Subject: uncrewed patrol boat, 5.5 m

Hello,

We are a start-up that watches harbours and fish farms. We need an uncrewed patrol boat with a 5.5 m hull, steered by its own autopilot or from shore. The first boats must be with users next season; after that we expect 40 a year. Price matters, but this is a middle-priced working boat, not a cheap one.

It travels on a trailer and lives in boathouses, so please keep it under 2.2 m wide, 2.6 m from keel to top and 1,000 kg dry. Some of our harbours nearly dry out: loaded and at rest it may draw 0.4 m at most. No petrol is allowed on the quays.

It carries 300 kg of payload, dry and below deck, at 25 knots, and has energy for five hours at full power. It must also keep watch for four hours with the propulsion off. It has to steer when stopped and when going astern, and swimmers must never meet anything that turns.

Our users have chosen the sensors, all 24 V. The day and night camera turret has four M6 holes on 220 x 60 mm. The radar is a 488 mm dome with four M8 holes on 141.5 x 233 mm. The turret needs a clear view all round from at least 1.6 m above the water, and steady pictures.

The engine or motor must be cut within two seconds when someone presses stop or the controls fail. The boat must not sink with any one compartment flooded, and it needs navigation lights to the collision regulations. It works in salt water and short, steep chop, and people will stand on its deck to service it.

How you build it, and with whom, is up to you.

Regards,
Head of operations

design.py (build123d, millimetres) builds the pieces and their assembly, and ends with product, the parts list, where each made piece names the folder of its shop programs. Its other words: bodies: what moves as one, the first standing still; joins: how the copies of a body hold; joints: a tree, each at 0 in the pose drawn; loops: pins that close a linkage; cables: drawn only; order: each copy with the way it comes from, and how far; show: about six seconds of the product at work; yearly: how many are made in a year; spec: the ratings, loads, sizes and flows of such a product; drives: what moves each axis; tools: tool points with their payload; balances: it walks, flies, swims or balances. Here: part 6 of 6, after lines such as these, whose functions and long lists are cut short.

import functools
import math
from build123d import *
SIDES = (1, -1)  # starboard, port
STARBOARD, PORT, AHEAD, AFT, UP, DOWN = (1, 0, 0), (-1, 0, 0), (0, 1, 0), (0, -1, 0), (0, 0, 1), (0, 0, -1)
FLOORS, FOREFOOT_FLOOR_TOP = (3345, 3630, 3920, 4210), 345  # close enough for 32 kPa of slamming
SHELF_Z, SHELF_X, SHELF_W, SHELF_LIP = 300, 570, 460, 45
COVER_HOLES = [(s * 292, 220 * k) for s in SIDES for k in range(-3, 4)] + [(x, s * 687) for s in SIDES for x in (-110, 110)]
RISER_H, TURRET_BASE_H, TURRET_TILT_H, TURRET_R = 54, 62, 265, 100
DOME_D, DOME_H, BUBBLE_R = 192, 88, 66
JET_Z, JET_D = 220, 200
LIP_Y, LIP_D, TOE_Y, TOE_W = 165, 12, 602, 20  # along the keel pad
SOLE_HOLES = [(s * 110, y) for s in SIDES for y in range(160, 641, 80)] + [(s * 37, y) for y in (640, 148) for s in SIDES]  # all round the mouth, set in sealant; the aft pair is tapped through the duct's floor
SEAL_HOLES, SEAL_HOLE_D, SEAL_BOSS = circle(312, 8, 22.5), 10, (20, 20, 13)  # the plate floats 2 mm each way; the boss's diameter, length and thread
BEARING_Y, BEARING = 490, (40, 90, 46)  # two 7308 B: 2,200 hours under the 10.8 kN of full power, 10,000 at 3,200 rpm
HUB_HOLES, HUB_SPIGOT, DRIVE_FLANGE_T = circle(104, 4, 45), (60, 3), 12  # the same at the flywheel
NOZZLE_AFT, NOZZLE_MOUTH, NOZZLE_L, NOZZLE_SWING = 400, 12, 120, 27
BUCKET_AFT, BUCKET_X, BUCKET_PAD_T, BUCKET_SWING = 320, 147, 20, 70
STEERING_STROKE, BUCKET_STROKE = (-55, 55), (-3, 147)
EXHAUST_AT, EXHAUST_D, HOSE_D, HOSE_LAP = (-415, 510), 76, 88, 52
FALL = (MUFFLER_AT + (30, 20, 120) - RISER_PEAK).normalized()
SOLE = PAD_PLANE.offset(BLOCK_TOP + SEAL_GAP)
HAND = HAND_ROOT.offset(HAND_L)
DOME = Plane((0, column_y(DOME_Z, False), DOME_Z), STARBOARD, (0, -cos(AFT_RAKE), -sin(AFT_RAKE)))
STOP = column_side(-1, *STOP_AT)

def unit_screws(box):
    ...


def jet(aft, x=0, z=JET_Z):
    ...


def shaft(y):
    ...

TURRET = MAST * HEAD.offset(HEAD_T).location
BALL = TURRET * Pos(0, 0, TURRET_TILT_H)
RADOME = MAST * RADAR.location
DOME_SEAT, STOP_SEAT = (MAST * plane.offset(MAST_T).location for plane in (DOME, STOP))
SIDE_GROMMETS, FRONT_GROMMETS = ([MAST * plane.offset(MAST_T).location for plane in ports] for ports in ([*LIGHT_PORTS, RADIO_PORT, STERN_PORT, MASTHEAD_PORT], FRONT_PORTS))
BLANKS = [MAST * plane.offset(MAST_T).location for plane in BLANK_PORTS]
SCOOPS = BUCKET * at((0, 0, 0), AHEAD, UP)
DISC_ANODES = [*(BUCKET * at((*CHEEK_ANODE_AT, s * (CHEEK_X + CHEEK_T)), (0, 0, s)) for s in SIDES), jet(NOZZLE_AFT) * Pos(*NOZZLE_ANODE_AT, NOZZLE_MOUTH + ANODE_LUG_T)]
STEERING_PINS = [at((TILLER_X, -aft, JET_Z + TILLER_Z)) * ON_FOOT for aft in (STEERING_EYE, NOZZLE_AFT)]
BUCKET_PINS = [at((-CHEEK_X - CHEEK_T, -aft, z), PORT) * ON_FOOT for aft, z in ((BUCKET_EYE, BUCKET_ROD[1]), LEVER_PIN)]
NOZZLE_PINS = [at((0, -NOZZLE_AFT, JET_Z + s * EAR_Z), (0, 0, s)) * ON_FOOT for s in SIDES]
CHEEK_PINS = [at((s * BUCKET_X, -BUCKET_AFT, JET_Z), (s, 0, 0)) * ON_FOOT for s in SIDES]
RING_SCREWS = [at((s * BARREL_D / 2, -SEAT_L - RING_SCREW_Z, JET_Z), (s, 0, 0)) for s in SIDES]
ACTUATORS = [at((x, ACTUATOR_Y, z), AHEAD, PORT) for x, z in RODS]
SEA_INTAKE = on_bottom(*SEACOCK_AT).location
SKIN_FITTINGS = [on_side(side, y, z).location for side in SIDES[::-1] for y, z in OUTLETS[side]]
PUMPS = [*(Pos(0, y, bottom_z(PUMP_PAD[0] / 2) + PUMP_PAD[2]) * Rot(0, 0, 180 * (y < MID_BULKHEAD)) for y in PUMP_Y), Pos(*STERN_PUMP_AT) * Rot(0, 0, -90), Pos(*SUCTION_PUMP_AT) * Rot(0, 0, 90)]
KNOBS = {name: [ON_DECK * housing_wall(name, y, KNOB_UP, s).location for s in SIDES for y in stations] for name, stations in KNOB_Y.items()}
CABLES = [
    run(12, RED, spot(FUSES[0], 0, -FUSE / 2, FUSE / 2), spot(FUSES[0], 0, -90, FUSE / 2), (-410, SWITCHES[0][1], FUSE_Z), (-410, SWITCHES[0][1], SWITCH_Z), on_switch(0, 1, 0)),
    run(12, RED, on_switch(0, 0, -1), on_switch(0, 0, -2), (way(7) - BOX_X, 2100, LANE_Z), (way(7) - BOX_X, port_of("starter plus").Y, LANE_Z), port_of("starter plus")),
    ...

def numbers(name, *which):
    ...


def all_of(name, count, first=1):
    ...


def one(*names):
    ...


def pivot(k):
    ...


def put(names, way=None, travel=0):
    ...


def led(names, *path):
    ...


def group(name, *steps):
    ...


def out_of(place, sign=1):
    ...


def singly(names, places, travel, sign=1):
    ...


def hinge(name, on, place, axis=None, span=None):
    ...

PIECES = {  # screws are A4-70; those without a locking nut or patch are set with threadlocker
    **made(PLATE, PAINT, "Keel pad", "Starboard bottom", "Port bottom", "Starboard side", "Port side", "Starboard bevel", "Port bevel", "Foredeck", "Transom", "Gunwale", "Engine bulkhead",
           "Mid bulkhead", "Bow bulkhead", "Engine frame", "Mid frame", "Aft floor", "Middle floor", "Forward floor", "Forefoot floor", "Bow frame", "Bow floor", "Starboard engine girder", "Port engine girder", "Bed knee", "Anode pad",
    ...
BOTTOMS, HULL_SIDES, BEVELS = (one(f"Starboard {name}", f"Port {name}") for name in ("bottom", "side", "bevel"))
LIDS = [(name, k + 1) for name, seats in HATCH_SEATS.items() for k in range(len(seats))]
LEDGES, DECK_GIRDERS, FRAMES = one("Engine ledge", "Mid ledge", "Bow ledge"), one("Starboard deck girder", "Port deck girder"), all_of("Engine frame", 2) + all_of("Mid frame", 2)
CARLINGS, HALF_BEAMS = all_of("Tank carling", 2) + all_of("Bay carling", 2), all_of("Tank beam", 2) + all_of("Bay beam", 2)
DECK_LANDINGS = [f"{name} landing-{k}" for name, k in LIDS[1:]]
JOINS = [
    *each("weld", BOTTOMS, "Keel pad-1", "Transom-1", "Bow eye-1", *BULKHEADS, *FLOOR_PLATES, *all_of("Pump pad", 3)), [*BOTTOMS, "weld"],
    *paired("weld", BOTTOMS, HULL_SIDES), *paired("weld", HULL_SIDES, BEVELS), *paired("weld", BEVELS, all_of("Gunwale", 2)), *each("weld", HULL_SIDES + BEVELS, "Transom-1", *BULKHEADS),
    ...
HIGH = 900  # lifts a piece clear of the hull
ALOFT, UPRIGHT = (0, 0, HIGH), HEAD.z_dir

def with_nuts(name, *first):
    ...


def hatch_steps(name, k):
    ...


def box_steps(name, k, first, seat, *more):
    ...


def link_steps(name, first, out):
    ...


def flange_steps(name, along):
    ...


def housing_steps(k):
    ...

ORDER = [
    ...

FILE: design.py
    put([*all_of("Pump pad", 3), *all_of("Stern pad", 2), *all_of("Mount pad", 4)], UP, HIGH), *(step for name in one("Box shelf", "Battery shelf", "Muffler shelf", "Service panel") for step in with_nuts(name)),
    put(all_of("Chock", 4), UP, HIGH), put(all_of("Tank chock", 2), UP, HIGH), put("Payload floor-1", UP, HIGH), put(one("Fence", "Cold plate"), UP, HIGH),
    put(HULL_SIDES[0], STARBOARD, 1200), put(HULL_SIDES[1], PORT, 1200), put(DECK_GIRDERS, UP, 200),
    put(HALF_BEAMS, UP, 200), *(led(CARLINGS[k::2], (-50 * side, 0, 0), (0, 0, 200)) for k, side in enumerate(SIDES)), put(all_of("Middle beam", 2), UP, 200),
    put("Transom angle-1", UP, 100), put(all_of("Gunwale", 2), UP, 100), put(LEDGES, UP, 100), put(BEVELS[0], (1, 0, 0.3), 1200), put(BEVELS[1], (-1, 0, 0.3), 1200),
    put("Bow eye-1", (0, 1, -1), 100), put(all_of("Drain plug", 2), AFT, 40), led(all_of("Drain plug", 3, 3), (0, -20, 0), (0, 0, 100), (0, -80, 0), ALOFT),
    led(all_of("Fitting nut", 2, 5), (0, 12, 0), (0, 0, 100), (0, 60, 0), ALOFT), led(all_of("Fitting nut", 3, 7), (0, 16, 0), (0, 0, 60), (0, 60, 0), ALOFT), put("Foredeck-1", UP, 300),
    # intake, shaft line and jet; the shaft goes in first, and each seal is led on over its cone from ahead, in view
    put("Intake gasket-1", UP, HIGH), led("Intake housing-1", (0, 0, 3), (0, 36, 0), (0, 0, 7), (0, 20, 0), (0, 0, 30), (0, 46, 0), ALOFT), put(all_of("Intake screw", len(SOLE_HOLES)), -SOLE.z_dir, 60),
    *(put(name, AFT, 50) for name in one("Seal gasket", "Seal plate", "Transom seal", "Seal ring")), put(all_of("Seal washer", len(SEAL_HOLES)), AFT, 50), put(all_of("Seal screw", len(SEAL_HOLES)), AFT, 60),
    *(put(names, HAND.z_dir, HIGH) for names in ("Hand gasket-1", "Hand cover-1", all_of("Hand washer", 4), all_of("Hand bolt", 4))),
    group("bearing", put("Bearing sleeve-1"), put(one("Outer ring", "Inner ring"), AHEAD, 60)), group("cap", put("Bearing cap-1"), put("Lip seal-1", AFT, 30)),
    group("thrust", put("Bearing housing-1"), put("Pilot seal-1", AFT, 20), put("Seal seat-1", AHEAD, 110)),
    led("Jet shaft-1", (0, -1000, 0)), *(led(name, (0, 210, 0), ALOFT) for name in ("@thrust", "Seal rotor-1", "@bearing", "@cap")), put(all_of("Housing screw", 4), AHEAD, 130), put("Key-1", STARBOARD, 200), led("Key-2", (5, 0, 0), (0, 100, 0), ALOFT),
    put("Coupling hub-1", AHEAD, 130), put("Lock nut-2", AHEAD, 30), put("Impeller-1", AFT, 220), put("Lock nut-1", AFT, 110),
    group("casing", put("Impeller casing-1"), put("Wear ring-1", AFT, 150), *singly(all_of("Ring screw", 2), RING_SCREWS, 30)), put("@casing", AFT, 240),
    group("stator", put("Stator-1"), put("Tail bush-1", AHEAD, 90), put("Tail cone-1", AFT, 60)), put("@stator", AFT, 120),
    group("venturi", put("Venturi-1"), *(led(f"{name}-{k + 1}", (0, 0, -out * s), (0, -80, 0)) for name, out in (("Long bush", 20), ("Long sleeve", 23)) for k, s in enumerate(SIDES))), put("@venturi", AFT, 80),
    put(all_of("Tie stud", 4), AFT, 420), put(all_of("Tie washer", 4), AFT, 150), put(all_of("Tie nut", 4), AFT, 150),
    put("Steering nozzle-1", AFT, 80), *singly(numbers("Pivot washer", 7, 8), NOZZLE_PINS, 30), *singly(all_of("Nozzle pivot", 2), NOZZLE_PINS, 60),
    put(all_of("Gland gasket", 2), AFT, 20), put(numbers("Gland gasket", 3, 4), AHEAD, 20),
    *(led(one(f"{name} actuator", f"{name} rod"), (0, 290, 0), ALOFT) for name in ("Steering", "Bucket")),
    *(step for k in (1, 2) for step in (group(f"gland {k}", put(f"Rod gland-{k}"), put(f"Wiper-{k}", AFT, 20), put(f"Gland ring-{k}", AFT, 30)), led(f"@gland {k}", (0, -(240, 165)[k - 1], 0), (0, 0, 300)))), put(all_of("Gland screw", 8), AFT, 50),
    *link_steps("Steering", 3, Vector(UP)),
    group("bucket", put("Scoop plate-1"), put("Scoop-1", out_of(SCOOPS), 30), put("Scoop-2", out_of(SCOOPS), 200), put("Scoop plate-2", out_of(SCOOPS), 30), put("Cheek-1", STARBOARD, 100), put("Lever cheek-1", PORT, 100),
          *singly(all_of("Short bush", 2), CHEEK_PINS, 30, -1), *singly(all_of("Short sleeve", 2), CHEEK_PINS, 30, -1)),
    put("@bucket", AFT, 400), *singly(all_of("Pivot washer", 2), CHEEK_PINS, 30), *singly(all_of("Pivot", 2), CHEEK_PINS, 60), *link_steps("Bucket", 5, Vector(PORT)), put("Lever nut-1", STARBOARD, 12),
    *singly(all_of("Disc anode", 3), DISC_ANODES, 40), *singly(all_of("Disc screw", 3), DISC_ANODES, 50),
    put(all_of("Anode", 2), AFT, 40), put(all_of("Anode screw", 4), AFT, 50),
    # engine bay
    put("Sea intake-1", out_of(SEA_INTAKE, -1), 60), put("Seacock-1", out_of(SEA_INTAKE), 60), put(all_of("Entry plate", 5), AFT, 30), put("Vent gland-1", AHEAD, 30),
    led("Breather-1", (0, 80, 0), ALOFT), led("Breather nut-1", (0, -30, 0), ALOFT),
    put(["Suction foot-1", *all_of("Bilge pump", 2)], UP, HIGH), led(["Bilge pump-3", "Suction pump-1"], (0, 0, 10), (0, 30, 0), ALOFT), put(all_of("Pump screw", 2 * len(PUMPS)), UP, HIGH),
    *singly(all_of("Skin fitting", 4), SKIN_FITTINGS, 80), *(led(f"Fitting nut-{k + 1}", out_of(place, -120), (0, 40, 0), ALOFT) for k, place in enumerate(SKIN_FITTINGS)),
    group("waterlock", put("Muffler-1"), put("Exhaust hose-1", AFT, 70), put(all_of("Hose clamp", 4, 5), AFT, 250)), led("@waterlock", (0, 0, 60), (-170, 0, 0), (0, 45, 0), ALOFT),
    led("Strap bolt-21", (0, 0, 20), (100, 0, 0), (0, -80, 0), ALOFT), put(all_of("Strap bolt", 3, 22), UP, HIGH),
    led("Riser hose-1", FALL * -70, (50, 0, 0), ALOFT), led(all_of("Hose clamp", 4), FALL * -270, ALOFT),
    led("Drive shaft-1", (0, 18, 0), ALOFT), *flange_steps("Hub bolt", 1), group("engine", put(one("Engine", "Flywheel")), put(all_of("Engine mount", 4), DOWN, 200), put(all_of("Foot nut", 4), UP, 30)),

    led("@engine", (0, HUB_SPIGOT[1] + 0.2, 0), FALL * -(HOSE_LAP + 4), ALOFT), *flange_steps("Flywheel screw", -1), put(all_of("Mount bolt", 8), UP, HIGH),
    led("Coupling guard-1", (0, 0, 110), (0, -45, 0), (0, 0, 65), (0, -160, 0), (40, 0, 0), ALOFT), put(all_of("Strap bolt", 2), UP, HIGH), led(all_of("Strap bolt", 2, 3), (0, 0, 150), (220, 0, 0), ALOFT),
    put(one("Strainer", "Separator", "Extinguisher"), PORT, 120), put(all_of("Bracket screw", 6), PORT, 160),
    put("Outlet gasket-1", AFT, 20), put("Exhaust outlet-1", AFT, 130), put(all_of("Outlet washer", 4), AFT, 80), put(all_of("Outlet screw", 4), AFT, 100),
    *(led(numbers("Outlet nut", *which), (0, 14, 0), (side * 100, 0, 0), (0, 50, 0), ALOFT) for which, side in zip(((1, 4), (2, 3)), SIDES)),
    *(led(numbers("Foam block", k, k + 2), (0, -10, 0), (-120 * side, 0, 0), ALOFT) for k, side in enumerate(SIDES, 1)),
    # tank and electrics
    group("tank", put("Tank shell-1"), put([*all_of("Tank baffle", 2), *one("Tank back", "Tank front")], UP, 450), put("Tank top-1", UP, 30), put(one("Sender pad", "Filler neck", "Vent neck"), UP, 30),
          put("Sender gasket-1", UP, 30), put("Sender-1", UP, 450), put(all_of("Sender screw", 4), UP, 60)),
    put(all_of("Tank pad", 2), UP, HIGH), put("@tank", UP, HIGH), put("Fill hose-1", UP, HIGH), put(all_of("Fill clamp", 4), UP, HIGH),
    put(all_of("Strap pad", 2), UP, HIGH), put(all_of("Tank strap", 2), UP, HIGH), put(all_of("Strap bolt", 4, 5), UP, HIGH),
    put(["Starter battery-1", *all_of("House battery", 2)], UP, HIGH), put(all_of("Strap pad", 3, 3), UP, HIGH), put(all_of("Battery strap", 3), UP, HIGH),
    put([*all_of("Battery switch", 2), "Charger-1"], UP, HIGH), put(all_of("Strap bolt", 12, 9), UP, HIGH), put(["Starter fuse-1", *all_of("House fuse", 2)], UP, HIGH),
    *box_steps("Power", 1, 1, all_of("Box damper", 4), put(all_of("Standoff", 4), DOWN, 30), put("Stop board-1", UP, 200), put(all_of("Board screw", 4), UP, 200)),
    *box_steps("Control", 2, len(unit_screws("Power")) + 1, "Heat pad-1"),
    # the deck is welded and dressed on trestles, then bonded down
    group("deck", put("Deck-1"), put([*one("Cover frame", "Mast backing"), *DECK_LANDINGS, *all_of("Ring doubler", 2)], DOWN, 40),
          put([*all_of("Coaming", 2), *all_of("Weir", 2), *all_of("Inner cleat", 4), *all_of("Outer cleat", 4)], UP, 150), *(step for name, k in LIDS[1:] for step in hatch_steps(name, k)),
          put([*all_of("Mooring ring", 2), *all_of("Deck gland", 2), *all_of("Deck port", 2), *all_of("Mushroom vent", 2), *one("Filler", "Tank vent", "Satellite terminal", "Cellular antenna", "Bow antenna", "Stop aerial")], UP, 100), put(all_of("Shutter", 2), UP, 150),
          put([*all_of("Ring nut", 2), *all_of("Filler nut", 6), *all_of("Antenna nut", 3, 5), *all_of("Blower", 2), *all_of("Deck screw", 4, 9)], DOWN, 100), put("Vent elbow-1", DOWN, 40), put(all_of("Deck screw", 8), UP, 150), put("Cover gasket-1", UP, 150)),
    put("@deck", UP, 300), group("cover", put("Engine cover-1"), put("Jet landing-1", DOWN, 30), *hatch_steps("Jet", 1)), put("@cover", UP, 200), put(all_of("Cover screw", len(COVER_HOLES)), UP, 150),
    *housing_steps(1), *housing_steps(2), *singly(all_of("Hand screw", 8), KNOBS["inner"] + KNOBS["outer"], 40),
    # the mast is built on a bench
    group("mast", put("Mast column-1"), put(all_of("Dome nut", 3), -DOME.z_dir, 250), put(all_of("Button nut", 2), -STOP.z_dir, 10), put("Mast front-1", AHEAD, 100), put("Mast foot-1", DOWN, 40), put("Mast head-1", UPRIGHT, 40),
          put("Port spreader-1", PORT, 60), put(all_of("Spreader gusset", 2), PORT, 200), put(one("Radar bracket", "Light shelf"), AHEAD, 60),
          *singly(all_of("Side grommet", 5) + all_of("Front grommet", 2) + all_of("Blanking plug", 2), SIDE_GROMMETS + FRONT_GROMMETS + BLANKS, 40), put(all_of("Mast damper", 8), DOWN, 40),
          group("mast base", put("Mast base-1"), put("Entry plate-6", UP, 30), put("Mast gasket-1", DOWN, 30)), put("@mast base", DOWN, 40), put(all_of("Damper screw", 8), DOWN, 40),
          put(one("Turret riser", "Turret base", "Turret yoke", "Turret ball", "Thermal window", "Daylight window"), UPRIGHT, 60), put(all_of("Turret bolt", 4), -UPRIGHT, 25),
          put("Horn-1", -UPRIGHT, 60), put(all_of("Horn screw", 2), UPRIGHT, 40), put(one("Radome pan", "Radome cover", "Radar array"), UPRIGHT, 60), put(all_of("Radome washer", 4), -UPRIGHT, 20), put(all_of("Radome bolt", 4), -UPRIGHT, 28),
          put(one("Dome body", "Dome bubble", "Dome platform", "Dome camera"), DOME.z_dir, 60), put(all_of("Dome screw", 3), DOME.z_dir, 120), put("Stop button-1", STOP.z_dir, 40), put(all_of("Button screw", 2), STOP.z_dir, 40),
          put(["Radio-1", *all_of("Side light", 2)], UP, 60), put([*all_of("Radio screw", 2), *all_of("Light nut", 2)], DOWN, 40), put(all_of("Rod antenna", 4), UP, 40), put("Stern light-1", -UPRIGHT, 22), put("Light nut-3", UPRIGHT, 20),
          put("Masthead light-1", UPRIGHT, 30), put("Light nut-4", -UPRIGHT, 20)),
    put("@mast", UP, 300), put(all_of("Mast washer", 8), UP, 60), put(all_of("Mast bolt", 8), UP, 60),
]

product = {
    "name": "Uncrewed surface vessel, 5.5 m",
    "yearly": 40,
    "balances": True,  # it floats; ashore it lies in a cradle
    "pieces": PIECES,
    "bodies": {  # latches, seacock, switches and the exhaust flap are drawn fixed, as they stand under way
        "hull": [],
        "impeller": [*one("Jet shaft", "Impeller", "Coupling hub", "Drive shaft", "Flywheel", "Bearing sleeve", "Inner ring", "Seal rotor"), *all_of("Key", 2), *all_of("Lock nut", 2), *all_of("Hub bolt", 4), *all_of("Flywheel screw", 4)],
        "nozzle": ["Steering nozzle-1", *all_of("Nozzle pivot", 2), *all_of("Long sleeve", 2), *numbers("Pivot washer", 7, 8), *pivot(4), "Disc anode-3", "Disc screw-3"],
        "steering rod": ["Steering rod-1", *pivot(3)],
        "steering link": ["Steering link-1", *numbers("Short bush", 3, 4)],
        "bucket": [*one("Cheek", "Lever cheek", "Lever nut"), *(name for piece in ("Scoop", "Scoop plate", "Short bush", "Disc anode", "Disc screw") for name in all_of(piece, 2)), *pivot(6)],
        "bucket rod": ["Bucket rod-1", *pivot(5)],
        "bucket link": ["Bucket link-1", *numbers("Short bush", 5, 6)],
        "turret pan": one("Turret yoke"),
        "turret tilt": one("Turret ball", "Thermal window", "Daylight window"),
        "radar": one("Radar array"),
        "dome pan": one("Dome platform"),
        "dome tilt": one("Dome camera"),
    },
    "joins": JOINS,
    "joints": [
        hinge("impeller", "hull", shaft(BEARING_Y), AFT),
        hinge("nozzle", "hull", jet(NOZZLE_AFT), UP, (-NOZZLE_SWING, NOZZLE_SWING)),
        {"name": "steering rod", "type": "slide", "on": "hull", "moves": "steering rod", "at": list(ACTUATORS[0].position), "axis": list(AFT), "range": list(STEERING_STROKE)},
        hinge("steering link", "steering rod", STEERING_PINS[0]),
        hinge("bucket", "hull", jet(BUCKET_AFT), STARBOARD, (0, BUCKET_SWING)),
        {"name": "bucket rod", "type": "slide", "on": "hull", "moves": "bucket rod", "at": list(ACTUATORS[1].position), "axis": list(AFT), "range": list(BUCKET_STROKE)},
        hinge("bucket link", "bucket rod", BUCKET_PINS[0]),
        hinge("turret pan", "hull", TURRET * Pos(0, 0, RISER_H + TURRET_BASE_H)),
        hinge("turret tilt", "turret pan", BALL, STARBOARD, (-90, 90)),
        hinge("radar", "hull", RADOME * Pos(0, 0, 75)),
        hinge("dome pan", "hull", DOME_SEAT * Pos(0, 0, 30), None, (-180, 180)),
        hinge("dome tilt", "dome pan", DOME_SEAT * Pos(0, 0, DOME_H), STARBOARD, (-80, 80)),
    ],
    "loops": [
        {"between": ["steering link", "nozzle"], "at": list(STEERING_PINS[1].position), "axis": list(UP)},
        {"between": ["bucket link", "bucket"], "at": list(BUCKET_PINS[1].position), "axis": list(PORT)},
    ],
    "drives": [
        {"joint": "impeller", "by": one("Engine", "Flywheel"), "rated": 260, "peak": 310, "speed": 24000},  # 255 l/s at 26 m/s: 6.8 kN at rest
        {"joint": "nozzle", "by": one("Steering actuator", "Steering rod"), "rated": 295, "peak": 345, "speed": 25, "brake": True},  # 3 kN on the tiller; full helm at 18 m/s asks 232 N m
        {"joint": "bucket", "by": one("Bucket actuator", "Bucket rod"), "rated": 255, "peak": 310, "speed": 35, "brake": True},  # the controller allows 2,200 rpm astern: 1.1 kN of thrust, 0.7 kN sideways at full helm, under 230 N m here
        {"joint": "turret pan", "by": one("Turret base", "Turret yoke"), "rated": 3, "peak": 6, "speed": 60},
        {"joint": "turret tilt", "by": one("Turret yoke", "Turret ball"), "rated": 2, "peak": 4, "speed": 60},
        {"joint": "radar", "by": one("Radome pan", "Radar array"), "rated": 0.5, "peak": 1, "speed": 288},
        {"joint": "dome pan", "by": one("Dome body", "Dome platform"), "rated": 0.2, "peak": 0.4, "speed": 100},
        {"joint": "dome tilt", "by": one("Dome platform", "Dome camera"), "rated": 0.1, "peak": 0.2, "speed": 100},
    ],
    "tools": [{"on": "Payload floor-1", "at": [0, FLOORS[0], SHELF_Z], "payload_kg": 300}],
    "cables": CABLES,
    "order": ORDER,
    "show": [
        {"move": {"impeller": 720, "radar": 180, "nozzle": 27, "turret pan": -70, "dome pan": 90, "dome tilt": 40}, "seconds": 1.5},
        {"move": {"impeller": 1440, "radar": 360, "nozzle": -27, "turret pan": 120, "turret tilt": -25, "dome tilt": -40}, "seconds": 2},
        {"move": {"impeller": 2160, "radar": 540, "nozzle": 0, "bucket": 70, "turret pan": 200, "turret tilt": 30}, "seconds": 1.5},
        {"move": {"impeller": 2880, "radar": 720, "bucket": 0, "turret pan": 0, "turret tilt": 0, "dome pan": 0, "dome tilt": 0}, "seconds": 1.5},
    ],
    "spec": {
        "size": [1910, None, 2320],
        "grams": 860000,
        "volts": 24,
        "loads": [{"joint": "impeller", "newton_metres": 310}, {"joint": "nozzle", "newton_metres": 232}, {"joint": "bucket", "newton_metres": 230}],
        "hot": {"Exhaust outlet-1": 60},  # the exhaust is cooled by the raw water
        "flows": [{"of": "water", "bar": 3.5, "in": [0, LIP_Y + 150, 100], "out": [0, 10 - NOZZLE_AFT, JET_Z], "bore": 20}],
    },
}
